We've got an integrator who is fitting out one plant nursery with a remote-controlled carrier for their sensor kit, and they need a four-wheel-drive robot chassis to put it on. It's a single build this year, maybe one a year after that. It works outdoors on grass, gravel and dry concrete. They bring a control box and a battery, 15 kg together, about 10 of it battery. The box bolts down flat on four M6 screws at 152.4 x 101.6 mm. The battery is 100 mm wide with a 10 mm foam pad on its back, and its hold-down takes two 4-40 screws 58 mm apart, 146 mm up from its base. Their driver has two channels for brushed motors with XT60 plugs, 24 V and 530 W lasting, and each channel can give up to 30 A for 10 seconds.

The site sets the rest. It has to pass a 700 mm gate and turn right round in a 1.3 m aisle. The bare chassis must stay under 450 mm high so the box still goes below the benches. We need 100 mm of ground clearance, and it has to get over a 40 mm stone. It should do at least 1.5 m/s unloaded, and climb a 1 in 5 grass bank for as long as the bank lasts. Two people lift it into a van, so 45 kg at most without their kit.

Aim for about €2,000 in parts and shop time, with no tooling to pay off. Their mechanic must be able to change a wheel or a drive part on site with hand tools. How you make it and who you buy from is up to you.

# The design

**What the aisle and the bank ask for**

I allow 38 kg for the chassis, so 53 kg laden, or 520 N.

- Bank, 1 in 5 on grass: 102 N of slope plus about 51 N of rolling drag makes 153 N, without a time limit.
- Turn on the spot on dry concrete, friction 0.9: the tyres slide sideways while they drive. With a 617 mm wheelbase and 467 mm mean track, each side pushes 260 x 0.9 x 0.80 = 187 N. On a 177.5 mm tyre radius that is 33 N m a side. Weight moves onto two diagonal wheels, so one wheel may take all of its side's torque.
- Bumps: I take 2.5 g.

**Layout**

| Choice | Alternative | Why it loses |
|---|---|---|
| Skid steer | Steered front wheels | At 35° lock the outer corner sweeps a circle of about 2.9 m |
| One gearmotor a side, two belts | A gearmotor in each wheel | Each would need the full size, as one wheel can take a side's torque; two more at 6 kg bring the mass to about 50 kg |
| 355 mm tyres | 254 mm tyres | The 124 mm wheel pulleys would clear the ground by 65 mm |
| Arch, deck 184 mm above the axles | Flat deck on the axles | The motors hang 108 mm below the deck, which leaves 79 mm of clearance; on top they take the box's seat |
| Flat plates joined at the knees | One bent plate | 6061-T6 cracks in a tight bend |

The gearmotors lie lengthwise under the deck with their outputs toward end A. The box stands on the deck's B half, and the battery leans on slope B above a ledge.

**Torque from motor to tyre**

A wheelchair gearmotor (24 V, 200 W, 19.8:1, 162 rpm) gives 0.85 N m an ampere at its output: 9.4 N m at 11 A and 22 N m at 26 A.

- Pulleys of 44 and 75 teeth give 95 rpm, or 1.77 m/s. At 1:1 the peak would be 22 N m a side, too little for the turn.
- The bank needs 8.0 N m at the output, before belt losses, guards and brakes; the rating is 9.4 N m.
- The turn needs about 19.5 N m and 23 A. That is short-time duty, so the driver is set to 26 A for 10 seconds and then falls back to 11 A.
- Output shaft: 630 N of belt pull, 49 mm beyond the bearing, bends the 17 mm shaft to about 65 MPa.

**Belts that cannot share**

All of 22 N m on one belt is 22 / 0.035 = 630 N. A 12 mm wide, 5 mm pitch high-torque belt bears about 700 N at a crawl. The strands are set to 180 N on the short belts and 280 N on the long ones. There is no idler: slots let each axle slide 13 mm in, to fit the belts, and 6 mm out.

The pulleys are printed. About 20 teeth of the motor pulley are in mesh, so each carries some 31 N. Screws in plastic relax, so they only hold: a hexagon drives the motor pulley, and lugs drive the wheel plate. Whether PETG keeps its shape in summer heat has to be tested at full belt pull.

**Keeping the arch from closing**

At rest the long belts pull axle B inward with 4 x 280 = 1,120 N, 126 mm from the knee: 141 N m. The 254 x 3.175 deck alone would reach 331 MPa there. Two 6.35 mm ribs on edge therefore run round both knees. At mid-deck they carry 90 N m at about 60 MPa, counted through a tapped hole. At rest the pull presses each slope onto the ribs' legs. A 2.5 g bump opens knee A with 650 N x 156 mm = 101 N m against the short belts' 45 N m, so its screws and welds have to be worked out. Angles stiffen the slopes at their waists, and gussets set the knees' angle for welding.

**Axles and wheels**

Lawn-tractor wheels run on their own bushes on fixed 19.05 mm axles. With a 2.5 g bump on two wheels plus peak belt pull, an axle sees about 180 MPa, roughly half of C45's yield. The rims have no drive face, so a steel plate is tacked into each. A turned bush over the hub's end sets that plate true.

**Making one**

A single build at this price rules out moulds and castings. Plates come off a laser, round parts off a lathe, and pulleys off a printer.

| Piece | Material | Process |
|---|---|---|
| Deck, sloping plates | 6061-T6, 3.175 mm | Laser, drilled, countersunk |
| Ribs, gussets | 6061-T6, 6.35 mm | Laser; ribs tapped in the edge |
| Stiffeners, ledge | 6063-T6 angle | Sawn, drilled |
| Axles | C45, chromed | Sawn, chamfered |
| Torque plates | S235, 3.175 mm | Laser, reamed, tapped |
| Centring bushes | 11SMnPb30 | Turned |
| Drive hubs | C45 | Turned, broached, milled |
| Pulleys | PETG | Printed |
| Motor caps | ASA | Printed |
| Gearmotors, wheels, belts, U-bolts, collars | – | Bought |

**Leads**

Each motor's two leads leave through its cap, run through a P-clip on a rib and end in an XT60 plug tied to that rib. The box's leads come round the waist of slope B, about 80 mm inside the belts. No lead crosses a moving joint. A motor brake needs a circuit of its own, which the two-channel driver lacks.

**Built and serviced on its back**

I draw the chassis deck down, as it is built. With box and battery off, it rests on the stiffeners' tips with the tyres 21 mm clear.

1. Screw ribs and gussets to the deck, add the slopes, and plug-weld the gussets' tabs.
2. Fit stiffeners, ledge, gearmotors, leads and axles.
3. Hang the belts, slide on the wheels, then push each motor pulley into its two belts.
4. Turn it over, load it, draw the axles out with screw clamps and tighten the U-bolts. Set the belts again after the first hour's running.

A belt change needs the U-bolts slackened, and the motor pulley and one wheel taken off.

**Check against the brief**

| Target | Verdict |
|---|---|
| 15 kg payload, box and battery fixings | Fixings met for a box up to 210 mm wide and 160 mm long, which clears the weld beads and the gearbox bolts; frame open: slope A and the deck need strengthening and knee A working out, then a test under load |
| 24 V, 530 W lasting | Met: 2 x 11 A x 24 V = 528 W |
| 30 A a channel, short-time | Met: 26 A |
| 700 mm gate | Met: 628 mm |
| Turn in 1.3 m | Room met: under 1.17 m, axles fully out; torque on dry concrete to be tested with guards, brakes and smaller motor pulleys |
| 450 mm high | Met: 376 mm, 381 mm with axles out |
| 100 mm clearance | Met: 115 mm under the wheel pulleys |
| 40 mm stone | To be tested |
| 1.5 m/s unloaded | Met: 1.77 m/s |
| 1 in 5 bank | To be tested: 8.0 of 9.4 N m, but up to 9.0 with guards and brakes, plus belt losses, so the motor pulleys need fewer teeth |
| 45 kg | Open until weighed with guards and brakes: 38 kg by estimate without them |
| Hand tools on site | Met, if the spare wheels have their torque plates welded in, and spare gearmotors their caps and plugs fitted, beforehand |
| Outdoor use | Open: rain sealing of gearmotors and plugs isn't shown; their makers must confirm it, or shields be added; PETG pulleys to be tested in summer heat |
| €2,000 | Open: to be costed with guards and brakes; bought gearmotors and wheels, printed pulleys and laser-cut plates serve it |

**Weak spots and one trade-off**

- At the driver's peak one spot of slope A may reach about 146 MPa, where weld-softened plate yields at 110. This stays open: slope A needs thicker plate or a doubler there.
- In that case a belt may go 5.6 mm slack, and 6.2 mm lets it ride over the teeth. Both figures are estimates to be tested, and too close: a stiffer slope A or an idler must widen the gap.
- On a stone, the deck beside one gearbox bolt may also pass 110 MPa locally, so it needs a spreader plate or thicker sheet.
- There are no encoders, so the operator holds it straight.

**Open belts, and nothing to hold it on the bank**

- Belts and pulleys have no guards, so people must keep clear. Fixed guards that come off with hand tools must cover them; their room beside the tyres has to be worked out, and a belt change will take longer.
- Without power the rover rolls on a slope. Each gearmotor needs a spring-applied brake that holds the laden rover on the 1 in 5 bank; its room and its release circuit, which the integrator's box must feed, have to be worked out.

The model that follows has neither guards nor brakes, and both hold up its release, as do the weak spots above. With the frame's reinforcement, guards and brakes may weigh 7 kg at most, or the chassis passes 45 kg. At 7 kg the turn on dry concrete would take 22 N m, all that 26 A gives, and the bank 9.0 of 9.4 N m. Belt losses come on top, so the motor pulleys need fewer teeth, which the spare speed allows, and belt pull and length must be worked out again. The turn and the bank must then be tested laden, with guards and brakes on.

design.py (build123d, millimetres) builds the pieces and their assembly, and ends with product, the parts list, where each made piece names the folder of its shop programs. Its other words: bodies: what moves as one, the first standing still; joins: how the copies of a body hold; joints: a tree, each at 0 in the pose drawn; couples: gears, screws, belts and cables; rolls: how it runs on the floor; cables: drawn only; order: each copy with the way it comes from, and how far; show: about six seconds of the product at work; along: threaded on before the wire is fixed; carries: the load of its use; yearly: how many are made in a year; spec: the ratings, loads, sizes and flows of such a product; drives: what moves each axis; tools: tool points with their payload. Part 1 of 3:

FILE: design.py
"""Four-wheel skid-steer rover chassis, lying deck down. x runs along the axles; end A (gearboxes) is +y, end B (motor caps) is -y."""
import math

from build123d import *


UP = (Align.CENTER, Align.CENTER, Align.MIN)
DOWN = (Align.CENTER, Align.CENTER, Align.MAX)
SIDES = (1, -1)  # right, left
ENDS = (1, -1)  # A, B

# Inch screws to ASME B18.3: 4-40 in the frame, 1/4-20 in the drive
SMALL_D, SMALL_PITCH, SMALL_TAP_DRILL, SMALL_CLEAR = 2.845, 0.635, 2.25, 3.4
SMALL_FLAT_HEAD, SMALL_SINK, SMALL_CAP_HEAD, SMALL_KEY = 6.5, 6.7, 4.65, 2.38
BIG_D, BIG_PITCH, BIG_TAP_DRILL, BIG_CLEAR = 6.35, 1.27, 5.1, 7.1
BIG_FLAT_HEAD, BIG_SINK, BIG_CAP_HEAD, BIG_KEY = 13.5, 14, 9.5, 4.76
SINK_ANGLE = 82
BIG_NUT_AF, BIG_NUT_H = 11.1, 5.6
SQUARE_NUT, SQUARE_NUT_H = 6.35, 2.4

# Deck
SHEET, PLATE = 3.175, 6.35
DECK_L, DECK_W = 304.8, 254
BOX_Y, BOX_HOLES = -76.2, (152.4, 101.6)  # the control box stands on the flat B half, on four M6 clinch nuts
CLINCH_D, CLINCH_BODY, CLINCH_SHANK = 6, (11, 4), (8.7, 0.9)

# Sloping plates: half the outline as (across, along the slope)
SLOPE = 47
SLOPE_L, FOOT_W, WAIST_W, FOOT_CORNER = 265, 192, 136, 6
SLOPE_HALF = [(DECK_W / 2, 0), (DECK_W / 2, 66), (WAIST_W / 2, 126), (WAIST_W / 2, 184), (FOOT_W / 2, 214), (FOOT_W / 2, SLOPE_L)]
SLOT_X, SLOT_FROM, SLOT_TO, SLOT_W = 86, 209.5, 261.5, 7  # the axle slides 13 in, which frees 23 of belt where 17 pass a flange, and 6 out
COS, SIN = math.cos(math.radians(SLOPE)), math.sin(math.radians(SLOPE))

# Corner gussets
GUSSET_X, GUSSET_LEG, GUSSET_TIP = 114.3, 76, 6.5
TAB_AT, TAB_L, TAB_PLAY = (17, 59), 6.35, 0.5
GUSSET_SCREW_AT, GUSSET_SCREW_L = 38, 12.7
NUT_DEEP, T_SLOT_DEEP = 4.5, 10.5
BEAD_D, BEAD_H = 15, 1  # plug weld over each tab

# Spine: two ribs on edge, which carry the belts' pull round both knees
SPINE_X, SPINE_PITCH, SPINE_HOLES = 8, 38.1, 7
SPINE_H, SPINE_LEVEL, SPINE_RISE, SPINE_KNEE_Y = 30, (130, 15), 6, -150  # level between the gearboxes, then rising to knee B
SPINE_LEG, SPINE_TIP, SPINE_BELLY, SPINE_BLEND = {1: 105, -1: 205}, 10, (110, 32), 20
SPINE_LEG_SCREWS = (17, 95)  # along each slope
SPINE_SCREW_L, SPINE_TAP_DEEP, SPINE_DRILL_DEEP = 9.5, 7.5, 9.5

# Stiffeners on the outer faces of the slopes, and the battery's ledge at the foot of slope B
ANGLE_X, ANGLE_FOOT, ANGLE_LEG, ANGLE_WALL = 66, 12.7, 25.4, 3.175
ANGLE_FROM, ANGLE_L = 3, 260
ANGLE_HOLE_X, ANGLE_PITCH, ANGLE_HOLES = 8, 48, 6
ANGLE_SCREW_L = 6.35
LEDGE_L, LEDGE_AT, LEDGE_HOLE_X, HOLD_DOWN_AT = 82, ANGLE_FROM + ANGLE_L, 29, 114
DECK_IN = (SHEET + ANGLE_LEG) * COS - ANGLE_FROM * SIN  # upturned, the chassis lies on its stiffeners' tips with the wheels free
DECK_Z = DECK_IN - SHEET

# Axles and their clamps
TYRE_D = 355
AXLE_D, AXLE_L, AXLE_CHAMFER, AXLE_ALONG = 19.05, 609.6, 1, 239
AXLE_Z = DECK_IN + AXLE_ALONG * SIN + AXLE_D / 2 * COS
AXLE_Y = DECK_L / 2 + AXLE_ALONG * COS - AXLE_D / 2 * SIN
U_SPAN, U_LEG, U_THREAD = AXLE_D + BIG_D, 23, 14
STRAP_L, STRAP_W, STRAP_T = 44, 18, 3.175
COLLAR_D, COLLAR_W, COLLAR_SCREW_D, COLLAR_SCREW_PITCH = 31.75, 14.3, 7.94, 1.411
RUNNING_BORE, COLLAR_BORE = 19.15, 19.1
WASHER_D, WASHER_BORE, WASHER_T, END_PLAY = 31.75, 19.3, 1.6, 0.2

# Wheels: 6 x 4.5 inch rim of two pressings, as (radius, distance from the middle) along the middle of the sheet
RIM_SHEET, RIM_D, RIM_W = 1.6, 152.4, 114.3
HUB_D, HUB_BORE, HUB_L = 38.1, 34.9, 76
RIM_SEAT_R, RIM_FLANGE_Z = (RIM_D - RIM_SHEET) / 2, (RIM_W + RIM_SHEET) / 2
RIM_LINE = [((HUB_D + RIM_SHEET) / 2, 11), ((HUB_D + RIM_SHEET) / 2, RIM_SHEET / 2), (43, RIM_SHEET / 2), (48, 14), (65, 22), (67, 34),
            (RIM_SEAT_R, 39), (RIM_SEAT_R, RIM_FLANGE_Z), (85, RIM_FLANGE_Z), (85.5, 64)]
RIM_BEND = 3.5
VALVE_AT, VALVE_LEAN, VALVE_D, VALVE_L = (56.5, 18), 25, 11, 30
NIPPLE_Z, NIPPLE_D, NIPPLE_TURN = 17, 6, 180
BUSH_L, BUSH_FLANGE = 22, 3
TUBE_WALL, CASING, CROWN = 1.2, 3.5, 5
WIDEST_R, RIB_END_R = 126, 139
SIDEWALL_RINGS = (98, RIB_END_R - 2.5)
TREAD_ROWS, TREAD_WAVE = 50, [(0, 3.5), (17, -3.5), (33, 3.5), (50, -3.5), (62, 0), (80, 0)]
BLOCK_L, RIB_L = 17, 12.5
# Each pair of tyres: width, how square its section is, depth of tread, and the blocks of two rows on one half
TYRE_A = dict(wide=140, full=3.1, deep=4, rows=([(1.5, 31), (35, 80)], [(1.5, 15), (19, 50), (54, 80)]))
TYRE_B = dict(wide=147, full=2.5, deep=5.5, rows=([(1.5, 39), (43, 80)], [(1.5, 23), (27, 55), (59, 80)]))

# Torque plate. Its turned bush sits over the end of the wheel's hub, clear of the axle, and holds it centred, square and at depth for welding
TORQUE_WELD_GAP, TORQUE_HUB_D, TORQUE_ARM, TORQUE_CORNER = 0.5, 92, 66, 6  # the gap takes up the rim's run-out
TACK_W, TACK_H, TACK_ROOT, TACK_ARC = 3, 1.2, 2, 14  # one tack weld bridges it at each arm
TORQUE_D = RIM_D - 2 * RIM_SHEET - 2 * TORQUE_WELD_GAP
CENTRE_BORE, CENTRE_PRESS, CENTRE_PILOT_D, CENTRE_PILOT_L, CENTRE_CHAMFER = 25, 0.06, 24.8, 20, 0.5
CUP_D, CUP_BORE, CUP_DEEP, CUP_FLOOR, AXLE_CLEAR = 44, HUB_D + 0.2, 8, 10, 20.5

# Belts and pulleys: round teeth 5M to ISO 13050, high-torque grade, good for 700 N at a crawl.
# In a turn on the spot the weight goes over to two wheels, and one belt a side takes all of its motor's torque.
# With the rover upright and laden, each strand is set to 180 N on the short belts and 280 N on the long ones, and set again after the first hour's running.
PITCH, BELT_W, BELT_BACK, BELT_LAND, TOOTH_R, TOOTH_H = 5, 12, 1.2, 0.57, 1.5, 2.06
BELT_TEETH = {1: 155, -1: 236}
GROOVE_R, GROOVE_DEEP, GROOVE_MOUTH = 1.7, 2.2, 3.9
MOTOR_TEETH, WHEEL_TEETH, MOTOR_FLANGE_D, WHEEL_FLANGE_D = 44, 75, 76, 124
FLANGE_T, TRACK_W, FLANGE_BEVEL, PRINT_PLAY = 2, 13, 0.5, 0.2
TRACK_PITCH = FLANGE_T + TRACK_W
MOTOR_PULLEY_L = 2 * TRACK_PITCH + FLANGE_T
PULLEY_X = 130  # inner face of the motor pulley
WHEEL_PULLEY_X = {1: PULLEY_X, -1: PULLEY_X + TRACK_PITCH}  # the B wheels stand one track further out
WHEEL_PULLEY_L = 42  # keeps the belt 5 from a tyre that is a full 6 inches wide
TORQUE_X = {e: WHEEL_PULLEY_X[e] + WHEEL_PULLEY_L for e in ENDS}
WHEEL_X = {e: TORQUE_X[e] + SHEET + CUP_FLOOR + BUSH_FLANGE + HUB_L / 2 for e in ENDS}
WHEEL_BOSS_D, WHEEL_PCD, WHEEL_SCREW_L, HEAD_RECESS = 76, 62, 44.45, 2.5
LUG, LUG_H, LUG_CORNER, LUG_SLOT_L = 12, 3, 1, 13

# Drive hub: a collar with a hexagon, which drives the pulley at 4 MPa at most; the screws only keep it on
DRIVE_HUB_D, DRIVE_COLLAR_L, DRIVE_HUB_L, DRIVE_HEX, DRIVE_HUB_CHAMFER = 42, 12, 38.5, 36, 0.5
DRIVE_PCD, DRIVE_SCREW_L, DRIVE_TAP_DEEP, DRIVE_DRILL_DEEP = 30, 19.05, 15.5, 19.5
PULLEY_WEB, SLEEVE_BORE, SLEEVE_D = 6, 6.5, 8  # the screws tighten on steel sleeves in the web
DRIVE_HUB_X = PULLEY_X + MOTOR_PULLEY_L - PULLEY_WEB - DRIVE_HUB_L
KEY_W, KEY_L, KEY_SUNK, KEYWAY_TO = 6, 28, 3.5, 11.3  # DIN 6885 key on a 17 shaft
SET_SCREW_D, SET_SCREW_L = 6, 10

# Gearmotor: x from the motor's axis, heights from the deck's inner face
MOTOR_X, MOTOR_H = 72.6, 69
WORM_CENTRES, WORM_STARTS, WORM_WHEEL_TEETH, WORM_PD, WORM_L, WORM_WHEEL_W = 30.4, 5, 40, 13.5, 30, 12
WORM_PRESS, WORM_WHEEL_PRESS = 0.01, 0.02  # both are pressed onto ground seats, up to a shoulder
MODULE, PINION_TEETH, GEAR_TEETH, GEAR_FROM, GEAR_TO = 1.5, 19, 47, 14, 26
OUT_Y, OUT_H = 111.5, 48.5
MID_H = MOTOR_H - WORM_CENTRES
SPUR_CENTRES = MODULE * (PINION_TEETH + GEAR_TEETH) / 2
MESH = math.degrees(math.asin((OUT_H - MID_H) / SPUR_CENTRES))
MID_Y = OUT_Y - SPUR_CENTRES * math.cos(math.radians(MESH))
WORM_MODULE = (2 * WORM_CENTRES - WORM_PD) / WORM_WHEEL_TEETH
OUT_D, OUT_BODY_D, STUB_D, STUB_L = 17, 20, 10, 14
OUT_END = PULLEY_X + MOTOR_PULLEY_L - MOTOR_X
KEY_X = DRIVE_HUB_X + 0.5 + KEY_L / 2 - MOTOR_X
B6003, B6001, B608 = (17, 35, 10, 22.8), (12, 28, 8, 17.1), (8, 22, 7, 12.5)  # bore, outside, width, inner ring
CASE_R, CASE_HALF, ROOM_HALF, SKIRT_HALF, SKIRT_H, BOSS_FACE = 43, 31, 27, 37.5, 24, 44
PINION_CIRCLIP_X, OUTPUT_CIRCLIP_X = ROOM_HALF + B6001[2], ROOM_HALF + B6003[2]
PINION_CIRCLIP = dict(groove=29.4, slot=1.3, thick=1.2, back=2.9, lug=4.8, hole=2, gap=5.4)  # a DIN 472 ring 28 x 1.2 behind each 6001 takes the worm wheel's thrust
OUTPUT_CIRCLIP = dict(groove=37, slot=1.6, thick=1.5, back=3.4, lug=5.4, hole=2.5, gap=6.8)  # a DIN 472 ring 35 x 1.5 behind each of its bearings locates the output shaft
OUT_BOSS_R, MID_BOSS_R, WORM_BOX_HALF, WORM_BOX_H, RIB_T = 21.5, 17.5, 19, 87, 3
RIB_TURNS = (-5, 20, 45, 70, 95, 120)
EARS, EAR_R, EAR_HOLE = [(OUT_Y + 27, OUT_H), (OUT_Y - 20, 24), (MID_Y - 17, 52)], 6, 5
INNER_BEARING_X, NOSE_Y = -27, MID_Y + 19.5
COVER_T, COVER_IN, COVER_FROM, COVER_TO = 11, -46, 9, 150
COVER_SCREWS, COVER_SCREW_L = [(x, y) for x in (-32.5, 32.5) for y in (25, 104, 144) if (x, y) != (-32.5, 104)] + [(-32.5, 90)], 20
MOUNT_HOLES = [(x, y) for x in (-14.3, 23.8) for y in (15, 76, 137)]
MOUNT_D, MOUNT_L, MOUNT_CLEAR, MOUNT_DEEP = 6, 12, 6.8, 10
RELEASE_AT, VENT_AT, DECK_WINDOW, COVER_BOSS_D = (-36.6, 115), (-36.6, 39), 22, 16
RELEASE_D, RELEASE_PROUD = 8, 13
CAM_COLLAR_D, CAM_COLLAR_T, CAM_PLAY = 11, 2, 0.1  # the cam's collar is shut in between cover and case
FILLER_WAY, FILLER_WAY_AT, FILLER_WAY_DEEP = (12, 6), 8, 8  # a channel in the cover leads from the filler plug to the gears
ROD_D, PIN_D, PIN_L, PIN_X = 6, 4, 29, 11
ROD_TO, PIN_PRESS = PIN_X + PIN_D, 0.01  # the drive pin is pressed through the push rod
DOG_D, DOG_FROM, GEAR_PLAY = 30, 9.5, 0.1
SEAL_W, SEAL_LIP, SEAL_PRESS = 5, 0.7, 0.2  # shaft seal 17 x 35 x 5
FLANGE_W, FLANGE_CORNER, FLANGE_SCREWS, FLANGE_FROM, FLANGE_TO = 78, 4, 63.5, 17, 31
SHIELD_Y, SPIGOT_D, SPIGOT_L = 9, 40, 3
CAN_D, CAN_END, BELL_END, BELL_WALL = 76.2, -124, -164, 8
CAN_WALL, CAN_LIP, CAN_REGISTER = 4.76, 3.2, 3.5  # 3 x 3/16 inch tube, the magnets' yoke, bored for the front shield
STACK_D, STACK_FROM, STACK_TO, SLOTS, ROTOR_SHAFT_D = 54, -102, -12, 12, 15
MAGNET_ARC, AIR_GAP, TIE_R = 130, 0.6, 30.5
FRONT_BEARING_Y, REAR_BEARING_Y = 6, -161
COMMUTATOR_D, COMMUTATOR_L, BRUSH_Y = 24, 18, -141
BRUSH, BRUSH_SEAT, BRUSH_PAD, BRUSH_CAP_D = (13.5, 6.5, 16), 36, 40.5, 16
HOLDER_D, HOLDER_FROM, HOLDER_PRESS = 19, COMMUTATOR_D / 2 + 1, 0.04  # a bakelite cartridge under each cap insulates its brush from the end bell

CAP_D, CAP_L, CAP_WALL, CAP_EDGE = 72, 17, 2.4, 1
CAP_SCREW_R, CAP_SCREW_TURN, CAP_SCREW_L, CAP_SEAT, CAP_POST_D = 28, 120, 16, 9, 12
LEAD_D, LEAD_HOLE, LEAD_HOLES = 4, 5.5, [(20, 0), (17, -16)]
PLUG, PLUG_PITCH, PLUG_BEVEL = (8, 16, 32), 7.2, 2.5  # XT60 with its sheath
PLUG_PINS = [(PLUG[1] + k * PLUG_PITCH) / 2 for k in (-1, 1)]

# On the edge of the far rib, a P-clip holds each motor's two leads and a cable tie its plug, clear of belts and ground
CLIP_D, CLIP_W, CLIP_T, CLIP_BEND, CLIP_HOLE, CLIP_REACH, CLIP_END, CLIP_GAP = 8, 10, 1.2, 1, 3.3, 12, 17, 0.2
CLIP_Y, PLUG_Y = (-75, -25), (-30, 22)  # right motor, left motor
CLIP_SCREW_L, CLIP_WASHER = 9.5, (3.2, 7, 0.5)
TIE_W, TIE_T, TIE_HEAD, TIE_SLOT, TIE_DROP, SUPPLY_TIE_Y = 3.6, 1.2, (6.4, 6.2, 4.6), 6.5, 7, -135


# ---------- frame

def hourglass():
    return SLOPE_HALF + [(-x, y) for x, y in SLOPE_HALF[::-1]]


def tab_holes(start, way):
    return [(s * GUSSET_X, start + way * at) for s in SIDES for at in TAB_AT]


def on_knee(end):
    """The slope's inner face, seen from the deck's: y up the slope, z into the frame."""
    return Rot(0, 0, 90 - 90 * end) * Pos(0, DECK_L / 2, 0) * Rot(SLOPE, 0, 0)


def on_rib_edge(y):
    """The free edge of a rib over the deck; z points out of it."""
    rise = SPINE_RISE * (y < SPINE_LEVEL[1])
    return Pos(0, y, SPINE_H + (SPINE_LEVEL[1] - y) * math.tan(math.radians(rise))) * Rot(-rise, 0, 0)


DECK_TABS = [p for e in ENDS for p in tab_holes(e * DECK_L / 2, -e)]
DECK_GUSSET_SCREWS = [(s * GUSSET_X, e * (DECK_L / 2 - GUSSET_SCREW_AT)) for e in ENDS for s in SIDES]
SPINE_STATIONS = [(k - (SPINE_HOLES - 1) / 2) * SPINE_PITCH for k in range(SPINE_HOLES)]
DECK_SPINE_SCREWS = [(s * SPINE_X, y) for y in SPINE_STATIONS for s in SIDES]
SLOPE_SPINE_SCREWS = [(s * SPINE_X, at) for at in SPINE_LEG_SCREWS for s in SIDES]
SPINE_TAPS = [*(Pos(0, y) for y in SPINE_STATIONS), *(on_knee(e) * Pos(0, at) for e in ENDS for at in SPINE_LEG_SCREWS), *(on_rib_edge(y) * Rot(180, 0, 0) for y in CLIP_Y)]
BOX_NUTS = [(s * BOX_HOLES[0] / 2, BOX_Y + e * BOX_HOLES[1] / 2) for s in SIDES for e in ENDS]
DECK_MOUNTS = [(s * (MOTOR_X + x), y) for s in SIDES for x, y in MOUNT_HOLES]
DECK_WINDOWS = [(s * (MOTOR_X + x), y) for s in SIDES for x, y in (RELEASE_AT, VENT_AT)]
SLOPE_GUSSET_SCREWS = [(s * GUSSET_X, GUSSET_SCREW_AT) for s in SIDES]
ANGLE_STATIONS = [(k - (ANGLE_HOLES - 1) / 2) * ANGLE_PITCH for k in range(ANGLE_HOLES)]
SLOPE_ANGLE_SCREWS = [(s * (ANGLE_X - ANGLE_HOLE_X), ANGLE_FROM + ANGLE_L / 2 + at) for s in SIDES for at in ANGLE_STATIONS]
LEDGE_STATIONS = [-LEDGE_HOLE_X, 0, LEDGE_HOLE_X]
LEDGE_SCREWS = [(s * LEDGE_HOLE_X, LEDGE_AT - ANGLE_HOLE_X) for s in SIDES]
HOLD_DOWNS = [(s * LEDGE_HOLE_X, HOLD_DOWN_AT) for s in SIDES]


def make_deck():
    with BuildPart() as deck:
        with BuildSketch():
            Rectangle(DECK_W, DECK_L)
            with Locations(*DECK_TABS):
                Rectangle(PLATE + TAB_PLAY, TAB_L + TAB_PLAY, mode=Mode.SUBTRACT)
            with Locations(*DECK_MOUNTS):
                Circle(MOUNT_CLEAR / 2, mode=Mode.SUBTRACT)
            with Locations(*DECK_WINDOWS):  # for the gearboxes' freewheel stubs and filler plugs
                Circle(DECK_WINDOW / 2, mode=Mode.SUBTRACT)
            with Locations(*BOX_NUTS):
                Circle(CLINCH_SHANK[0] / 2, mode=Mode.SUBTRACT)
        extrude(amount=SHEET)
        with Locations(*[Pos(p) * Rot(180, 0, 0) for p in DECK_GUSSET_SCREWS + DECK_SPINE_SCREWS]):
            CounterSinkHole(SMALL_CLEAR / 2, SMALL_SINK / 2, counter_sink_angle=SINK_ANGLE)
    return deck.part


def make_spine():
    """One rib, standing on the deck's inner face."""
    def side(place):
        return place.position.Y, place.position.Z

    leg = lambda end, along, off=0: side(on_knee(end) * Pos(0, along, off))
    blends = [*(side(on_rib_edge(y)) for y in (*SPINE_LEVEL, SPINE_KNEE_Y)), leg(-1, *SPINE_BELLY)]
    with BuildPart() as spine:
        with BuildSketch(Plane.YZ) as blank:
            Polygon(leg(1, 0), leg(1, SPINE_LEG[1]), leg(1, SPINE_LEG[1], SPINE_TIP), *blends, leg(-1, SPINE_LEG[-1], SPINE_TIP), leg(-1, SPINE_LEG[-1]), leg(-1, 0), align=None)
            fillet([v for v in blank.vertices() if any(math.dist((v.X, v.Y), p) < 0.01 for p in blends)], SPINE_BLEND)
            for y in (*PLUG_Y, SUPPLY_TIE_Y):  # slots for the ties of the plugs and the supply leads
                with Locations(Location(side(on_rib_edge(y) * Pos(0, PLUG[2] / 2, -TIE_DROP - TIE_SLOT / 2)), on_rib_edge(y).orientation.X)):
                    RectangleRounded(TIE_SLOT, TIE_SLOT, 1, mode=Mode.SUBTRACT)
        extrude(amount=PLATE / 2, both=True)
        with Locations(*SPINE_TAPS):  # tapped 4-40 in the edge
            Cylinder(SMALL_D / 2, SPINE_TAP_DEEP, align=UP, mode=Mode.SUBTRACT)
            Cylinder(SMALL_TAP_DRILL / 2, SPINE_DRILL_DEEP, align=UP, mode=Mode.SUBTRACT)
    return spine.part


def make_sloping_plate():
    with BuildPart() as slope:
        with BuildSketch() as blank:
            Polygon(*hourglass(), align=None)
            fillet(blank.vertices().group_by(Axis.Y)[-1], FOOT_CORNER)
            with Locations(*tab_holes(0, 1)):
                Rectangle(PLATE + TAB_PLAY, TAB_L + TAB_PLAY, mode=Mode.SUBTRACT)
            with Locations(*[(s * SLOT_X, (SLOT_FROM + SLOT_TO) / 2) for s in SIDES]):
                SlotOverall(SLOT_TO - SLOT_FROM, SLOT_W, rotation=90, mode=Mode.SUBTRACT)
            with Locations(*SLOPE_ANGLE_SCREWS, *LEDGE_SCREWS):  # tapped 4-40
                Circle(SMALL_D / 2, mode=Mode.SUBTRACT)
            with Locations(*HOLD_DOWNS):  # for the battery's hold-down; both slopes are alike
                Circle(SMALL_CLEAR / 2, mode=Mode.SUBTRACT)
        extrude(amount=SHEET)
        with Locations(*[Pos(p) * Rot(180, 0, 0) for p in SLOPE_GUSSET_SCREWS + SLOPE_SPINE_SCREWS]):
            CounterSinkHole(SMALL_CLEAR / 2, SMALL_SINK / 2, counter_sink_angle=SINK_ANGLE)
    return slope.part


def make_gusset():
    """The corner is the origin, and +y halves its angle."""
    lean = SLOPE / 2
    tip = Vector(GUSSET_LEG, GUSSET_TIP).rotate(Axis.Z, lean)
    heel = Vector(GUSSET_LEG, 0).rotate(Axis.Z, lean)
    with BuildPart() as gusset:
        with BuildSketch():
            Polygon((0, 0), heel, tip, (0, tip.Y), align=None)
            with Locations(Rot(0, 0, lean)):
                with Locations(*[(at, 0) for at in TAB_AT]):
                    Rectangle(TAB_L, 2 * SHEET)
                with Locations((GUSSET_SCREW_AT, 0)):  # T-slot for the screw and its square nut
                    Rectangle(SMALL_CLEAR, 2 * T_SLOT_DEEP, mode=Mode.SUBTRACT)
                with Locations((GUSSET_SCREW_AT, NUT_DEEP)):
                    Rectangle(SQUARE_NUT + TAB_PLAY, SQUARE_NUT_H + TAB_PLAY, align=(Align.CENTER, Align.MIN), mode=Mode.SUBTRACT)
            mirror(about=Plane.YZ)
        extrude(amount=PLATE)
    return gusset.part


def make_weld_bead():
    with BuildPart() as bead:
        with BuildSketch(Plane.XZ):
            with BuildLine():
                Polyline((0, BEAD_H), (0, 0), (BEAD_D / 2, 0))
                TangentArc((0, BEAD_H), (BEAD_D / 2, 0), tangent=(1, 0))
            make_face()
        revolve(axis=Axis.Z)
    return bead.part


def drilled_angle(length, stations):
    """Along z, the heel on the axis; the foot runs along x and the leg along y."""
    with BuildPart() as angle:
        with BuildSketch():
            Rectangle(ANGLE_FOOT, ANGLE_WALL, align=Align.MIN)
            Rectangle(ANGLE_WALL, ANGLE_LEG, align=Align.MIN)
        extrude(amount=length / 2, both=True)
        with Locations(*[Pos(ANGLE_HOLE_X, 0, at) * Rot(90, 0, 0) for at in stations]):
            Hole(SMALL_CLEAR / 2)
    return angle.part


def make_stiffener():
    return drilled_angle(ANGLE_L, ANGLE_STATIONS)


def make_ledge():
    return drilled_angle(LEDGE_L, LEDGE_STATIONS)


def make_axle():
    with BuildPart() as axle:
        Cylinder(AXLE_D / 2, AXLE_L)
        chamfer(axle.edges().filter_by(GeomType.CIRCLE), AXLE_CHAMFER)
    return axle.part


# ---------- drive

def pitch_radius(teeth):
    return teeth * PITCH / (2 * math.pi)


def toothed_track(teeth):
    with BuildSketch() as groove:
        with Locations((GROOVE_R - GROOVE_DEEP, 0)):
            Circle(GROOVE_R)
            Polygon((0, -GROOVE_R), (GROOVE_DEEP - GROOVE_R, -GROOVE_MOUTH / 2), (GROOVE_DEEP - GROOVE_R, GROOVE_MOUTH / 2), (0, GROOVE_R), align=None)
    with BuildSketch() as track:
        Circle(pitch_radius(teeth) - BELT_LAND)
        with PolarLocations(pitch_radius(teeth) - BELT_LAND, teeth):
            add(groove.sketch, mode=Mode.SUBTRACT)
    return track.sketch


def flanges(across, count):
    """Section of a pulley's flanges, bevelled toward the belts."""
    with BuildSketch(Plane.XZ) as section:
        for k in range(count):
            low, high, r = k * TRACK_PITCH, k * TRACK_PITCH + FLANGE_T, across / 2
            Polygon((0, low), (r - 3, low), (r, low + FLANGE_BEVEL * (k > 0)), (r, high - FLANGE_BEVEL * (k < count - 1)), (r - 3, high), (0, high), align=None)
    return section.sketch


def hexagon(across_flats):
    """Corners on y."""
    with BuildSketch() as section:
        RegularPolygon(across_flats / 2, 6, major_radius=False, rotation=30)
    return section.sketch


def make_motor_pulley():
    with BuildPart() as pulley:
        extrude(toothed_track(MOTOR_TEETH), amount=MOTOR_PULLEY_L)
        revolve(flanges(MOTOR_FLANGE_D, 3), Axis.Z)
        extrude(hexagon(DRIVE_HEX + PRINT_PLAY), amount=MOTOR_PULLEY_L - PULLEY_WEB, mode=Mode.SUBTRACT)
        chamfer(pulley.faces().sort_by(Axis.Z)[0].inner_wires()[0].edges(), DRIVE_HUB_CHAMFER)
        Hole(OUT_D / 2 + PRINT_PLAY)
        with PolarLocations(DRIVE_PCD / 2, 2, start_angle=90):
            Hole((SLEEVE_D + PRINT_PLAY) / 2)
    return pulley.part


def make_wheel_pulley():
    """The boss stands the track off the torque plate, into the plane of its belt."""
    with BuildPart() as pulley:
        extrude(toothed_track(WHEEL_TEETH), amount=TRACK_PITCH + FLANGE_T)
        revolve(flanges(WHEEL_FLANGE_D, 2), Axis.Z)
        Cylinder(WHEEL_BOSS_D / 2, WHEEL_PULLEY_L, align=UP)
        with BuildSketch(Plane.XY.offset(WHEEL_PULLEY_L)):
            with PolarLocations(WHEEL_PCD / 2, 3, start_angle=60):
                RectangleRounded(LUG, LUG, LUG_CORNER)
        extrude(amount=LUG_H)
        chamfer(pulley.edges().group_by(Axis.Z)[-1], 0.3)
        with Locations((0, 0, WHEEL_PULLEY_L)):  # the centring bush pilots the pulley
            CounterBoreHole(AXLE_CLEAR / 2, (CENTRE_PILOT_D + 2 * PRINT_PLAY) / 2, CENTRE_PILOT_L - SHEET + 1)
        with PolarLocations(WHEEL_PCD / 2, 3):
            Cylinder(BIG_SINK / 2, HEAD_RECESS - 0.2, align=UP, mode=Mode.SUBTRACT)
            with Locations(Pos(0, 0, HEAD_RECESS - sink_drop(BIG_SINK, BIG_FLAT_HEAD)) * Rot(180, 0, 0)):
                CounterSinkHole(BIG_CLEAR / 2, BIG_SINK / 2, counter_sink_angle=SINK_ANGLE)
    return pulley.part


def make_drive_hub():
    with BuildPart() as hub:
        Cylinder(DRIVE_HUB_D / 2, DRIVE_HUB_L, align=UP)
        Hole(OUT_D / 2)
        chamfer(hub.edges().filter_by(GeomType.CIRCLE), DRIVE_HUB_CHAMFER)
        with BuildSketch(Plane.XY.offset(DRIVE_COLLAR_L)):
            Circle(DRIVE_HUB_D)
            add(hexagon(DRIVE_HEX), mode=Mode.SUBTRACT)
        extrude(amount=DRIVE_HUB_L, mode=Mode.SUBTRACT)
        Box(KEYWAY_TO, KEY_W, DRIVE_HUB_L, align=(Align.MIN, Align.CENTER, Align.MIN), mode=Mode.SUBTRACT)
        with Locations((0, 0, DRIVE_HUB_L)), PolarLocations(DRIVE_PCD / 2, 2, start_angle=90):  # tapped 1/4-20
            Cylinder(BIG_D / 2, DRIVE_TAP_DEEP, align=DOWN, mode=Mode.SUBTRACT)
            Cylinder(BIG_TAP_DRILL / 2, DRIVE_DRILL_DEEP, align=DOWN, mode=Mode.SUBTRACT)
        with Locations(Pos(0, 0, DRIVE_COLLAR_L / 2) * Rot(0, 90, 0)):  # tapped M6 over the key
            Cylinder(SET_SCREW_D / 2, DRIVE_HUB_D, align=UP, mode=Mode.SUBTRACT)
    return hub.part


def make_torque_plate():
    with BuildPart() as plate:
        with BuildSketch() as blank:
            with PolarLocations(0, 3):
                Rectangle(TORQUE_D, TORQUE_ARM, align=(Align.MIN, Align.CENTER))
            Circle(TORQUE_HUB_D / 2)
            fillet([v for v in blank.vertices() if abs(math.hypot(v.X, v.Y) - TORQUE_HUB_D / 2) < 0.01], TORQUE_CORNER)
            Circle(TORQUE_D / 2, mode=Mode.INTERSECT)
            with PolarLocations(WHEEL_PCD / 2, 3):  # tapped 1/4-20
                Circle(BIG_D / 2, mode=Mode.SUBTRACT)
            with PolarLocations(WHEEL_PCD / 2, 3, start_angle=60):  # for the pulley's lugs
                RectangleRounded(LUG_SLOT_L, LUG + PRINT_PLAY, LUG_CORNER, mode=Mode.SUBTRACT)
        extrude(amount=SHEET)
        with Locations((0, 0, SHEET)):
            CounterSinkHole(CENTRE_BORE / 2, CENTRE_BORE / 2 + CENTRE_CHAMFER, counter_sink_angle=90)
    return plate.part


def make_tack_weld():
    """On the torque plate's inboard face, and down into the gap."""
    r, rim = TORQUE_D / 2, TORQUE_D / 2 + TORQUE_WELD_GAP
    with BuildPart() as tack:
        with BuildSketch(Plane.XZ.rotated((0, 0, -TACK_ARC / 2))):
            with BuildLine():
                Polyline((rim, -TACK_H), (rim, TACK_ROOT), (r, TACK_ROOT), (r, 0), (r - TACK_W, 0))
                TangentArc((rim, -TACK_H), (r - TACK_W, 0), tangent=(-1, 0))
            make_face()
        revolve(axis=Axis.Z, revolution_arc=TACK_ARC)
    return tack.part


def make_centring_bush():
    """The shoulder lies on the torque plate at z = 0, and the cup's floor on the flange of the wheel's own bush."""
    bore, pilot, seat, r, cup = (d / 2 for d in (AXLE_CLEAR, CENTRE_PILOT_D, CENTRE_BORE + CENTRE_PRESS, CUP_D, CUP_BORE))
    top, edge = CUP_FLOOR + CUP_DEEP, CENTRE_CHAMFER
    return turned((bore, -CENTRE_PILOT_L), (pilot - edge, -CENTRE_PILOT_L), (pilot, edge - CENTRE_PILOT_L), (pilot, -SHEET - edge), (seat, -SHEET), (seat, 0), (r - edge, 0), (r, edge),
                  (r, top - edge), (r - edge, top), (cup + edge, top), (cup, top - edge), (cup, CUP_FLOOR), (bore, CUP_FLOOR))


def make_motor_cap():
    with BuildPart() as cap:
        Cylinder(CAP_D / 2, CAP_L, align=UP)
        chamfer(cap.edges().sort_by(Axis.Z)[-1], CAP_EDGE)
        Cylinder(CAP_D / 2 - CAP_WALL, CAP_L - CAP_WALL, align=UP, mode=Mode.SUBTRACT)
        with PolarLocations(CAP_SCREW_R, 2, start_angle=CAP_SCREW_TURN):
            Cylinder(CAP_POST_D / 2, CAP_L - CAP_WALL, align=UP)
            with Locations((0, 0, CAP_L)):
                CounterBoreHole(2.3, 3.9, CAP_L - CAP_SEAT)
        with Locations(*LEAD_HOLES):
            Hole(LEAD_HOLE / 2)
    return cap.part


class Belt:
    """The run from the motor pulley, at the origin, to the wheel pulley of one end, on +x."""

    def __init__(self, end):
        along, up = end * AXLE_Y - OUT_Y, AXLE_Z - DECK_IN - OUT_H
        self.teeth, self.centres, self.turn = BELT_TEETH[end], math.hypot(along, up), math.degrees(math.atan2(up, along))
        self.small, self.large = pitch_radius(MOTOR_TEETH), pitch_radius(WHEEL_TEETH)
        self.leave = math.acos((self.small - self.large) / self.centres)
        self.run, self.wrap = self.centres * math.sin(self.leave), 2 * self.leave * self.large
        self.length = 2 * self.run + self.wrap + 2 * (math.pi - self.leave) * self.small
        self.pitch = self.length / self.teeth
        self.first = self.small * (self.leave - math.radians(MESH - self.turn)) % PITCH  # a tooth lies in each groove
        middle = self.first + self.pitch * round((self.run + self.wrap / 2) / self.pitch)
        self.wheel_turn = self.turn + math.degrees(self.leave - (middle - self.run) / self.large)

    def point(self, s, out):
        s %= self.length
        if s < self.run:
            x, r, a, on = 0, self.small, self.leave, s
        elif s < self.run + self.wrap:
            x, r, a, on = self.centres, self.large, self.leave - (s - self.run) / self.large, 0
        elif s < 2 * self.run + self.wrap:
            x, r, a, on = self.centres, self.large, -self.leave, s - self.run - self.wrap
        else:
            x, r, a, on = 0, self.small, self.leave + (self.length - s) / self.small, 0
        return x + (r + out) * math.cos(a) + on * math.sin(a), (r + out) * math.sin(a) - on * math.cos(a)


BELTS = {end: Belt(end) for end in ENDS}


def make_belt(end):
    b = BELTS[end]
    with BuildPart() as belt:
        with BuildSketch():
            for out, mode in ((BELT_BACK, Mode.ADD), (-BELT_LAND, Mode.SUBTRACT)):
                corners = [b.point(s, out) for s in (0, b.run, b.run + b.wrap, 2 * b.run + b.wrap)]
                with BuildLine():
                    Line(corners[0], corners[1])
                    ThreePointArc(corners[1], (b.centres + b.large + out, 0), corners[2])
                    Line(corners[2], corners[3])
                    ThreePointArc(corners[3], (-b.small - out, 0), corners[0])
                make_face(mode=mode)
            with Locations(*[b.point(b.first + k * b.pitch, TOOTH_R - TOOTH_H - BELT_LAND) for k in range(b.teeth)]):
                Circle(TOOTH_R)
        extrude(amount=BELT_W / 2, both=True)
    return belt.part


# ---------- bought wheels

def arch(rise, half, full):
    """Points of a tyre's section from one sidewall over the crown to the other."""
    points = []
    for k in range(-6, 7):
        c, s = math.cos(math.radians(15 * k)), math.sin(math.radians(15 * k))
        reach = (abs(c) ** full + abs(s) ** full) ** (-1 / full)
        points.append((WIDEST_R + rise * reach * c, half * reach * s))
    return points


def casing(kind, inset, foot):
    """Section of the casing, inset from its outside; foot runs from the sidewall down toward the rim."""
    rise = TYRE_D / 2 - kind["deep"] - WIDEST_R - inset - (CROWN - CASING) * (inset > 0)
    wall = [(104, kind["wide"] / 2 - 6.5 - inset), foot[0]]
    flip = lambda points: [(r, -z) for r, z in points[::-1]]
    with BuildSketch(Plane.XZ) as section:
        with BuildLine():
            Spline(*flip(wall), *arch(rise, kind["wide"] / 2 - 1.5 - inset, kind["full"]), *wall)
            Polyline(*foot, *flip(foot))
        make_face()
    return section.sketch


def tread_block(start, stop):
    """Plan of one block: round the tyre, across the tyre."""
    def between(x, table):
        (x0, v0), (x1, v1) = next(pair for pair in zip(table, table[1:]) if x <= pair[1][0])
        return v0 + (v1 - v0) * (x - x0) / (x1 - x0)

    length = [(0, BLOCK_L), (TREAD_WAVE[-2][0], BLOCK_L), (TREAD_WAVE[-1][0], RIB_L)]
    across = [start, *(x for x, _ in TREAD_WAVE if start < x < stop), stop]
    edge = lambda side: [(between(x, TREAD_WAVE) + side * between(x, length) / 2, x) for x in across]
    return edge(1) + edge(-1)[::-1]


def make_tyre(kind):
    bead, seat, step = RIM_W / 2, RIM_D / 2, 360 / TREAD_ROWS
    ring_heights = ((bead + kind["wide"]) / 3 - 3.8, kind["wide"] / 2 - 2.3)
    with BuildPart() as band:
        with BuildSketch(Plane.XZ):
            with BuildLine():
                outside = arch(TYRE_D / 2 - WIDEST_R, kind["wide"] / 2 + 0.5, kind["full"])
                inside = arch(TYRE_D / 2 - WIDEST_R - kind["deep"] - 2, kind["wide"] / 2 - 3, kind["full"])
                Spline(*outside), Spline(*inside), Line(outside[0], inside[0]), Line(outside[-1], inside[-1])
            make_face()
            Rectangle(2 * RIB_END_R, TYRE_D, mode=Mode.SUBTRACT)
        revolve(axis=Axis.Z, revolution_arc=30)
    blocks = []
    for k, row in enumerate(kind["rows"]):
        for start, stop in row:
            with BuildPart() as block:
                with BuildSketch(Plane.YZ.offset(WIDEST_R)):
                    Polygon(*tread_block(start, stop), align=None)
                extrude(amount=TYRE_D / 4, dir=(1, 0, 0))
                add(Rot(0, 0, -15) * band.part, mode=Mode.INTERSECT)
            blocks += [Rot(0, 0, (k + 0.5) * step) * block.part, Rot(0, 0, k * step) * Rot(180, 0, 0) * block.part]
    with BuildPart() as sector:  # a fifth of the tyre
        revolve(casing(kind, 0, [(88, bead + 1.5), (82, bead), (seat + 3, bead), (seat, bead - 3)]), Axis.Z, 72)
        with BuildSketch(Plane.XZ):  # raised rings on the sidewalls
            with Locations(*[(r, s * z) for r, z in zip(SIDEWALL_RINGS, ring_heights) for s in SIDES]):
                Rectangle(2, 3)
        revolve(axis=Axis.Z, revolution_arc=72)
        revolve(casing(kind, CASING, [(88, bead - 7), (seat + 2, bead - 12), (seat - 1, bead - 12)]), Axis.Z, mode=Mode.SUBTRACT)
    fifth = sector.part.fuse(*[Rot(0, 0, k * step) * block for k in range(-2, TREAD_ROWS // 5 + 1, 2) for block in blocks])
    fifth &= revolve(Plane.XZ * Rectangle(TYRE_D, TYRE_D, align=(Align.MIN, Align.CENTER)), Axis.Z, 72)
    return fifth.fuse(*[Rot(0, 0, 72 * k) * fifth for k in range(1, 5)], glue=True)


def make_tube(kind):
    well = [(88, RIM_W / 2 - 7.2), (RIM_D / 2 + 2, RIM_W / 2 - 12.3), (RIM_D / 2, 37), (68.3, 33), (66, 21), (49, 13), (45, 3)]
    with BuildPart() as tube:
        revolve(casing(kind, CASING + 0.2, well), Axis.Z)
        revolve(casing(kind, CASING + 0.2 + TUBE_WALL, [(r + TUBE_WALL * 0.8, z - TUBE_WALL) for r, z in well]), Axis.Z, mode=Mode.SUBTRACT)
    return tube.part


ON_VALVE = Pos(VALVE_AT[0], 0, VALVE_AT[1]) * Rot(0, -VALVE_LEAN, 0)
ON_NIPPLE = Rot(0, 0, NIPPLE_TURN) * Pos(HUB_D / 2, 0, NIPPLE_Z) * Rot(0, 90, 0)


def make_rim_half(valve):
    with BuildPart() as half:
        with BuildSketch(Plane.XZ):
            with BuildLine():
                FilletPolyline(*RIM_LINE, radius=RIM_BEND)
                offset(amount=RIM_SHEET / 2)
            make_face()
        revolve(axis=Axis.Z)
        if valve:
            with Locations(ON_VALVE):
                Cylinder(VALVE_D / 2, 8, mode=Mode.SUBTRACT)
    return half.part


def turned(*profile):
    """A round piece from its half section, as (radius, z)."""
    with BuildPart() as piece:
        with BuildSketch(Plane.XZ):
            Polygon(*profile, align=None)
        revolve(axis=Axis.Z)
    return piece.part


def ring(bore, outside, length):
    return turned((bore / 2, 0), (outside / 2, 0), (outside / 2, length), (bore / 2, length))


def make_valve():
    r = VALVE_D / 2
    return turned((1.5, -1.5), (r + 2, -1.5), (r + 2, -0.85), (r, -0.85), (r, 1.1), (r + 1.5, 1.1), (r + 1.5, 3), (4.5, 8), (3.8, VALVE_L - 10), (3.8, VALVE_L), (1.5, VALVE_L))


def make_wheel_hub():
    with BuildPart() as hub:
        Cylinder(HUB_D / 2, HUB_L)
        Hole(HUB_BORE / 2)
        with Locations(ON_NIPPLE):
            Cylinder(NIPPLE_D / 2, 8, mode=Mode.SUBTRACT)
    return hub.part


def make_hub_bush():
    return turned((RUNNING_BORE / 2, -BUSH_L + 4), (HUB_BORE / 2, -BUSH_L + 4), (HUB_BORE / 2, 0), (HUB_D / 2, 0), (HUB_D / 2, BUSH_FLANGE - 0.5), (HUB_D / 2 - 0.5, BUSH_FLANGE),
                  (RUNNING_BORE / 2 + 0.6, BUSH_FLANGE), (RUNNING_BORE / 2, BUSH_FLANGE - 0.6))


def make_grease_nipple():
    with BuildPart() as nipple:
        add(turned((1, -4), (NIPPLE_D / 2, -4), (NIPPLE_D / 2, 5), (2.4, 6.5), (2.4, 8.5), (3.25, 9.5), (3.25, 11), (1.6, 13.5), (1, 13.5)))
        with BuildSketch():
            RegularPolygon(4, 6, major_radius=False)
            Circle(1, mode=Mode.SUBTRACT)
        extrude(amount=4)
    return nipple.part


# ---------- bought gearmotors

def side_view(x):
    """A sketch plane on which x and y are the gearbox's length and height."""
    return Plane.YZ.offset(x)


def across_motor(y):
    """A plane on the motor's axis whose z points to end B."""
    return Plane(origin=(0, y, MOTOR_H), x_dir=(1, 0, 0), z_dir=(0, -1, 0))

def make_gear_case(side):
    out, mid = (OUT_Y, OUT_H), (MID_Y, MID_H)
    with BuildPart() as case:
        with BuildSketch(side_view(0)):
            with Locations(out):
                Circle(CASE_R)
            Polygon((FLANGE_TO, COVER_T), (COVER_TO, COVER_T), (COVER_TO, OUT_H), (OUT_Y - 14, OUT_H + CASE_R - 2.4), (FLANGE_TO, MOTOR_H - 3), align=None)
            with Locations((0, COVER_T)):
                Rectangle(4 * OUT_Y, CASE_R, align=(Align.CENTER, Align.MAX), mode=Mode.SUBTRACT)
        extrude(amount=CASE_HALF, both=True)
        with Locations((0, FLANGE_FROM, COVER_T)):
            Box(2 * SKIRT_HALF, COVER_TO - FLANGE_FROM, SKIRT_H - COVER_T, align=(Align.CENTER, Align.MIN, Align.MIN))
            Box(2 * SKIRT_HALF, FLANGE_TO - FLANGE_FROM, MOTOR_H - COVER_T, align=(Align.CENTER, Align.MIN, Align.MIN))
        with BuildSketch(across_motor(FLANGE_TO)):  # motor flange
            RectangleRounded(FLANGE_W, FLANGE_W, FLANGE_CORNER)
        extrude(amount=FLANGE_TO - FLANGE_FROM)
        with BuildSketch(across_motor(OUT_Y - 10)):  # housing of the worm
            RectangleRounded(2 * WORM_BOX_HALF, 2 * (WORM_BOX_H - MOTOR_H), 4)
        extrude(amount=OUT_Y - 10 - FLANGE_TO)
        with BuildSketch(side_view(0)):  # bearing bosses and their ears
            for centre, r in ((out, OUT_BOSS_R), (mid, MID_BOSS_R), *((ear, EAR_R) for ear in EARS)):
                with Locations(centre):
                    Circle(r)
            Polygon((MID_Y, MID_H - 13), (OUT_Y, OUT_H - 19), (OUT_Y, OUT_H + 12), (MID_Y, MID_H + 12), align=None)
        extrude(amount=BOSS_FACE, both=True)
        for turn in RIB_TURNS:  # ribs round the output boss
            with BuildSketch(Plane(origin=(0, *out), x_dir=(1, 0, 0), z_dir=(0, -math.sin(math.radians(turn)), math.cos(math.radians(turn))))):
                half = [(BOSS_FACE - 2, OUT_BOSS_R - 1), (CASE_HALF + 2, CASE_R - 0.5)]
                Polygon(*half, *[(-x, r) for x, r in half[::-1]], align=None)
            extrude(amount=RIB_T / 2, both=True)
        for height, to in ((MOTOR_H - 11, OUT_Y - 15), (MID_H + 7, MID_Y - 12), (MID_H - 2, MID_Y - 12)):  # webs from the flange to the bosses
            with BuildSketch(Plane.XY.offset(height)):
                half = [(SKIRT_HALF, FLANGE_TO), (BOSS_FACE - 2, MID_Y - 15), (BOSS_FACE - 2, to)]
                Polygon(*half, *[(-x, y) for x, y in half[::-1]], align=None)
            extrude(amount=RIB_T)
        for y, top in ((OUT_Y - 36, 83), (OUT_Y - 54, 77)):  # steps beside the worm housing
            with Locations((0, y, top)):
                Box(2 * CASE_HALF + 2, RIB_T, 20, align=DOWN)
        with BuildSketch(side_view(0)):  # room for the gears, open to the cover
            with Locations(out):
                Circle(MODULE * (GEAR_TEETH + 2) / 2 + 1.5)
            with Locations(mid):
                Circle(WORM_CENTRES - 3.5)
            Polygon((MID_Y - 26, 0), (COVER_TO - 5, 0), (COVER_TO - 5, OUT_H), (OUT_Y, MOTOR_H + 8), (MID_Y, MOTOR_H - 5), (MID_Y - 26, MID_H), align=None)
        extrude(amount=ROOM_HALF, both=True, mode=Mode.SUBTRACT)
        with Locations(across_motor(NOSE_Y)):  # seat of the worm's nose bearing, and the worm's way in
            Cylinder(B608[1] / 2 + 2.5, B608[2] + 3, align=DOWN)
            Cylinder(B608[1] / 2, B608[2], align=DOWN, mode=Mode.SUBTRACT)
            Cylinder(B608[3] / 2 + 1, B608[2] + 1, align=DOWN, mode=Mode.SUBTRACT)
            Cylinder(B608[1] / 2 + 1, NOSE_Y, align=UP, mode=Mode.SUBTRACT)
        with Locations(across_motor(FLANGE_FROM)):
            Cylinder(SPIGOT_D / 2, SPIGOT_L + 0.5, align=DOWN, mode=Mode.SUBTRACT)
            with GridLocations(FLANGE_SCREWS, FLANGE_SCREWS, 2, 2):
                Cylinder(2.5, 11, align=DOWN, mode=Mode.SUBTRACT)
        with Locations(Plane(origin=(INNER_BEARING_X, *out), z_dir=(1, 0, 0))):  # seat of the inner output bearing
            Cylinder(OUT_BOSS_R, B6003[2] + 2, align=UP)
            Cylinder(B6003[1] / 2 - 2.5, B6003[2] + 2, align=UP, mode=Mode.SUBTRACT)
            Cylinder(B6003[1] / 2, B6003[2], align=UP, mode=Mode.SUBTRACT)
            Cylinder(B6003[1] / 2, BOSS_FACE, align=DOWN, mode=Mode.SUBTRACT)
        with BuildSketch(side_view(0)):
            with Locations(out):
                Circle(B6003[1] / 2)
        extrude(amount=BOSS_FACE, mode=Mode.SUBTRACT)
        with BuildSketch(side_view(0)):
            with Locations(mid):
                Circle(B6001[1] / 2)
        extrude(amount=BOSS_FACE, both=True, mode=Mode.SUBTRACT)
        for size, centre, faces in ((PINION_CIRCLIP, mid, (PINION_CIRCLIP_X, -PINION_CIRCLIP_X)), (OUTPUT_CIRCLIP, out, (OUTPUT_CIRCLIP_X, INNER_BEARING_X))):  # grooves for the circlips
            with Locations(*[Plane(origin=(x, *centre), z_dir=(s, 0, 0)) for s, x in zip(SIDES, faces)]):
                Cylinder(size["groove"] / 2, size["slot"], align=UP, mode=Mode.SUBTRACT)
        with BuildSketch(side_view(BOSS_FACE), side_view(-BOSS_FACE)):
            with Locations(*EARS):
                Circle(EAR_HOLE / 2)
        extrude(amount=8, both=True, mode=Mode.SUBTRACT)
        with Locations(RELEASE_AT):
            Cylinder(RELEASE_D / 2, OUT_H, align=UP, mode=Mode.SUBTRACT)
        with Locations(*COVER_SCREWS):
            Cylinder(2.5, COVER_SCREW_L + 2, align=UP, mode=Mode.SUBTRACT)
        if side < 0:
            mirror(about=Plane.YZ, mode=Mode.REPLACE)
    return case.part


def make_gear_cover(side):
    with BuildPart() as cover:
        with BuildSketch():
            with Locations(((COVER_IN + SKIRT_HALF) / 2, (COVER_FROM + COVER_TO) / 2)):
                RectangleRounded(SKIRT_HALF - COVER_IN, COVER_TO - COVER_FROM, FLANGE_CORNER)
        extrude(amount=COVER_T)
        with Locations(RELEASE_AT, VENT_AT):
            Cylinder(COVER_BOSS_D / 2, SHEET - 1, align=DOWN)
        with Locations((*RELEASE_AT, COVER_T)):
            CounterBoreHole(RELEASE_D / 2, CAM_COLLAR_D / 2 + CAM_PLAY, CAM_COLLAR_T + 2 * CAM_PLAY)
        with Locations((*VENT_AT, 4)):
            Cylinder(RELEASE_D / 2, 10, align=DOWN, mode=Mode.SUBTRACT)
        with BuildSketch(Plane.XY.offset(COVER_T)):
            with Locations((VENT_AT[0] + FILLER_WAY_AT, VENT_AT[1])):
                RectangleRounded(*FILLER_WAY, 1)
        extrude(amount=-FILLER_WAY_DEEP, mode=Mode.SUBTRACT)
        with Locations(*MOUNT_HOLES):  # tapped M6
            Cylinder(MOUNT_D / 2, MOUNT_DEEP, align=UP, mode=Mode.SUBTRACT)
        with Locations(*[Pos(p) * Rot(180, 0, 0) for p in COVER_SCREWS]):
            CounterSinkHole(2.7, 4.6, counter_sink_angle=90)
        if side < 0:
            mirror(about=Plane.YZ, mode=Mode.REPLACE)
    return cover.part


def gear_face(module, teeth, pressure=20, backlash=0.12):
    """Involute teeth, with one on +x."""
    pitch = module * teeth / 2
    base, root, tip = pitch * math.cos(math.radians(pressure)), pitch - 1.25 * module, pitch + module
    involute = lambda r: math.tan(math.acos(min(base / r, 1))) - math.acos(min(base / r, 1))
    half = lambda r: (math.pi * module / 2 - backlash) / (2 * pitch) + involute(pitch) - involute(r)
    at = lambda k, r, side: (r * math.cos(2 * math.pi * k / teeth + side * half(r)), r * math.sin(2 * math.pi * k / teeth + side * half(r)))
    with BuildSketch() as face:
        with BuildLine():
            for k in range(teeth):
                ThreePointArc(at(k, root, -1), at(k, pitch, -1), at(k, tip, -1))
                Line(at(k, tip, -1), at(k, tip, 1))
                ThreePointArc(at(k, tip, 1), at(k, pitch, 1), at(k, root, 1))
                Line(at(k, root, 1), at(k + 1, root, -1))
        make_face()
    return face.sketch


def twisted(face, length, turn):
    """The face swept along a left-hand helix, half to each side."""
    start = Pos(0, 0, -length / 2) * Rot(0, 0, turn / 2) * face.face()
    return Solid.extrude_linear_with_rotation(start, (0, 0, -length / 2), (0, 0, length), -turn)


def make_worm_wheel():
    radius, lean = WORM_MODULE * WORM_WHEEL_TEETH / 2, WORM_STARTS * WORM_MODULE / WORM_PD
    with BuildPart() as wheel:
        add(twisted(gear_face(WORM_MODULE, WORM_WHEEL_TEETH, 21.7, 0.25), WORM_WHEEL_W, math.degrees(WORM_WHEEL_W * lean / radius)))
        Hole(ROTOR_SHAFT_D / 2)
    return wheel.part


def make_worm():
    lead, tip, root = math.pi * WORM_MODULE * WORM_STARTS, WORM_PD / 2 + 0.9 * WORM_MODULE, WORM_PD / 2 - 1.2 * WORM_MODULE
    half = lambda r: (math.pi * WORM_MODULE / 4 - 0.06 - (r - WORM_PD / 2) * math.tan(math.radians(21.7))) * 2 * math.pi / lead
    at = lambda k, r, a: (r * math.cos(2 * math.pi * k / WORM_STARTS + a), r * math.sin(2 * math.pi * k / WORM_STARTS + a))
    with BuildSketch() as section:
        with BuildLine():
            for k in range(WORM_STARTS):
                for side in SIDES:
                    ThreePointArc(*[at(k, r, side * half(r)) for r in (root, WORM_PD / 2, tip)])
                ThreePointArc(at(k, tip, -half(tip)), at(k, tip, 0), at(k, tip, half(tip)))
                ThreePointArc(at(k, root, half(root)), at(k + 0.5, root, 0), at(k + 1, root, -half(root)))
        make_face()
    with BuildPart() as worm:
        add(twisted(section.sketch, WORM_L, 360 * WORM_L / lead))
        Hole(B608[0] / 2)
    return worm.part


def make_pinion_shaft():
    r, seat, end = ROTOR_SHAFT_D / 2, B6001[0] / 2, ROOM_HALF + B6001[2]
    tight, half = r + WORM_WHEEL_PRESS / 2, WORM_WHEEL_W / 2
    with BuildPart() as shaft:
        add(turned((0, -end), (seat, -end), (seat, -ROOM_HALF), (r, -ROOM_HALF), (r, -half - 1), (tight, -half), (tight, half), (r + 2, half), (r + 2, GEAR_FROM),
                   (r, GEAR_FROM), (r, ROOM_HALF), (seat, ROOM_HALF), (seat, end), (0, end)))
        extrude(Pos(0, 0, GEAR_FROM - 0.5) * gear_face(MODULE, PINION_TEETH), amount=GEAR_TO - GEAR_FROM + 1)
    return shaft.part


def make_output_gear():
    with BuildPart() as gear:
        extrude(Pos(0, 0, GEAR_FROM) * gear_face(MODULE, GEAR_TEETH), amount=GEAR_TO - GEAR_FROM)
        with Locations((0, 0, DOG_FROM)):
            Cylinder(DOG_D / 2, GEAR_FROM - DOG_FROM, align=UP)
            Box(DOG_D + 2, PIN_D, PIN_X + PIN_D / 2 - DOG_FROM, align=UP, mode=Mode.SUBTRACT)  # dog slots for the drive pin
        with Locations((0, 0, GEAR_TO)):  # this boss meets the bearing's inner ring, and keeps the dogs over the pin
            Cylinder(B6003[3] / 2, ROOM_HALF - GEAR_PLAY - GEAR_TO, align=UP)
        Hole(OUT_BODY_D / 2)
    return gear.part


def make_output_shaft():
    r, body, start = OUT_D / 2, OUT_BODY_D / 2, INNER_BEARING_X + B6003[2]
    with BuildPart() as shaft:
        add(turned((0, INNER_BEARING_X), (r, INNER_BEARING_X), (r, start), (body, start), (body, DOG_FROM - 3), (body + 2, DOG_FROM - 3), (body + 2, DOG_FROM),
                   (body, DOG_FROM), (body, ROOM_HALF), (r, ROOM_HALF), (r, BOSS_FACE), (r - 0.015, BOSS_FACE), (r - 0.015, OUT_END - 0.5), (r - 0.5, OUT_END), (STUB_D / 2, OUT_END),
                   (STUB_D / 2, OUT_END + STUB_L - 1), (STUB_D / 2 - 1, OUT_END + STUB_L), (0, OUT_END + STUB_L)))
        with Locations((0, 0, BOSS_FACE - 10)):
            Cylinder(ROD_D / 2, 2 * BOSS_FACE, align=DOWN, mode=Mode.SUBTRACT)
        with BuildSketch(Plane.YZ):  # the drive pin slides out of the gear in this slot
            with Locations((0, PIN_X - 3)):
                SlotCenterToCenter(6, PIN_D, rotation=90)
        extrude(amount=DOG_D, both=True, mode=Mode.SUBTRACT)
        with BuildSketch(Plane.YZ.offset(r - KEY_SUNK)):
            with Locations((0, KEY_X)):
                SlotOverall(KEY_L, KEY_W, rotation=90)
        extrude(amount=KEY_W, mode=Mode.SUBTRACT)
    return shaft.part


def make_release_cam():
    with BuildPart() as cam:
        add(turned((0, -SHEET - RELEASE_PROUD), (RELEASE_D / 2 - 0.6, -SHEET - RELEASE_PROUD), (RELEASE_D / 2, 0.6 - SHEET - RELEASE_PROUD), (RELEASE_D / 2, OUT_H + 6), (0, OUT_H + 6)))
        with Locations((0, 0, COVER_T - CAM_PLAY)):
            Cylinder(CAM_COLLAR_D / 2, CAM_COLLAR_T, align=DOWN)
        with Locations((0, RELEASE_D / 2, OUT_H)):  # this flat lets the push rod out
            Box(RELEASE_D, RELEASE_D, 10, mode=Mode.SUBTRACT)
        with Locations((0, RELEASE_D / 2, -SHEET - RELEASE_PROUD)):  # flat for the lever
            Box(RELEASE_D, 2, 2 * RELEASE_PROUD, mode=Mode.SUBTRACT)
    return cam.part


def make_pin(d, length):
    return turned(*shank(d, length), (d / 2, 0), (0, 0))


def make_push_rod():
    with BuildPart() as rod:
        add(make_pin(ROD_D, ROD_TO - ROD_FROM))
        with Locations(Pos(0, 0, PIN_X - ROD_TO) * Rot(0, 90, 0)):
            Hole((PIN_D - PIN_PRESS) / 2)
    return rod.part


def make_filler_plug():
    return socketed(turned(*shank(RELEASE_D, 5), (RELEASE_D / 2, 0), (6.5, 0), (6.5, 2), (5.5, 3), (0, 3)), 3, 5, 3)


def make_shaft_key():
    with BuildPart() as key:
        with BuildSketch():
            SlotOverall(KEY_L, KEY_W)
        extrude(amount=KEY_W)
    return key.part


def make_bore_cap(bore, deep):
    return turned((0, -0.5), (bore / 2, -0.5), (bore / 2, -deep), (bore / 2 - 1.5, -deep), (bore / 2 - 1.5, -2), (0, -2))


def make_output_seal():
    """As moulded: the shaft spreads the lip, and the bore squeezes the rim."""
    r, lip, wide = B6003[1] / 2 + SEAL_PRESS, OUT_D / 2 - SEAL_LIP, SEAL_W
    return turned((lip + 1.6, 0), (r, 0), (r, -wide), (r - 2, -wide), (r - 2, -2), (lip + 3.6, -2), (lip + 3.6, 1 - wide), (lip, 2 - wide))


def make_bearing(size, outer):
    bore, outside, wide, land = size
    return ring(land + 0.1, outside, wide) if outer else ring(bore, land, wide)


def make_circlip(size):
    """Sprung into its groove, with the gap at -y."""
    r, across = size["groove"] / 2, size["gap"] / 2 + 0.9 * size["hole"]
    reach = r - size["lug"] + size["hole"]
    with BuildPart() as circlip:
        with BuildSketch():
            Circle(r)
            with Locations((0, -0.2 * size["back"])):  # it thins toward its lugs
                Circle(r - 0.8 * size["back"], mode=Mode.SUBTRACT)
            with Locations(*[(s * across, -math.sqrt(reach ** 2 - across ** 2)) for s in SIDES]):
                Circle(size["hole"])
                Circle(size["hole"] / 2, mode=Mode.SUBTRACT)
            Rectangle(size["gap"], size["groove"], align=(Align.CENTER, Align.MAX), mode=Mode.SUBTRACT)
        extrude(amount=size["thick"])
    return circlip.part
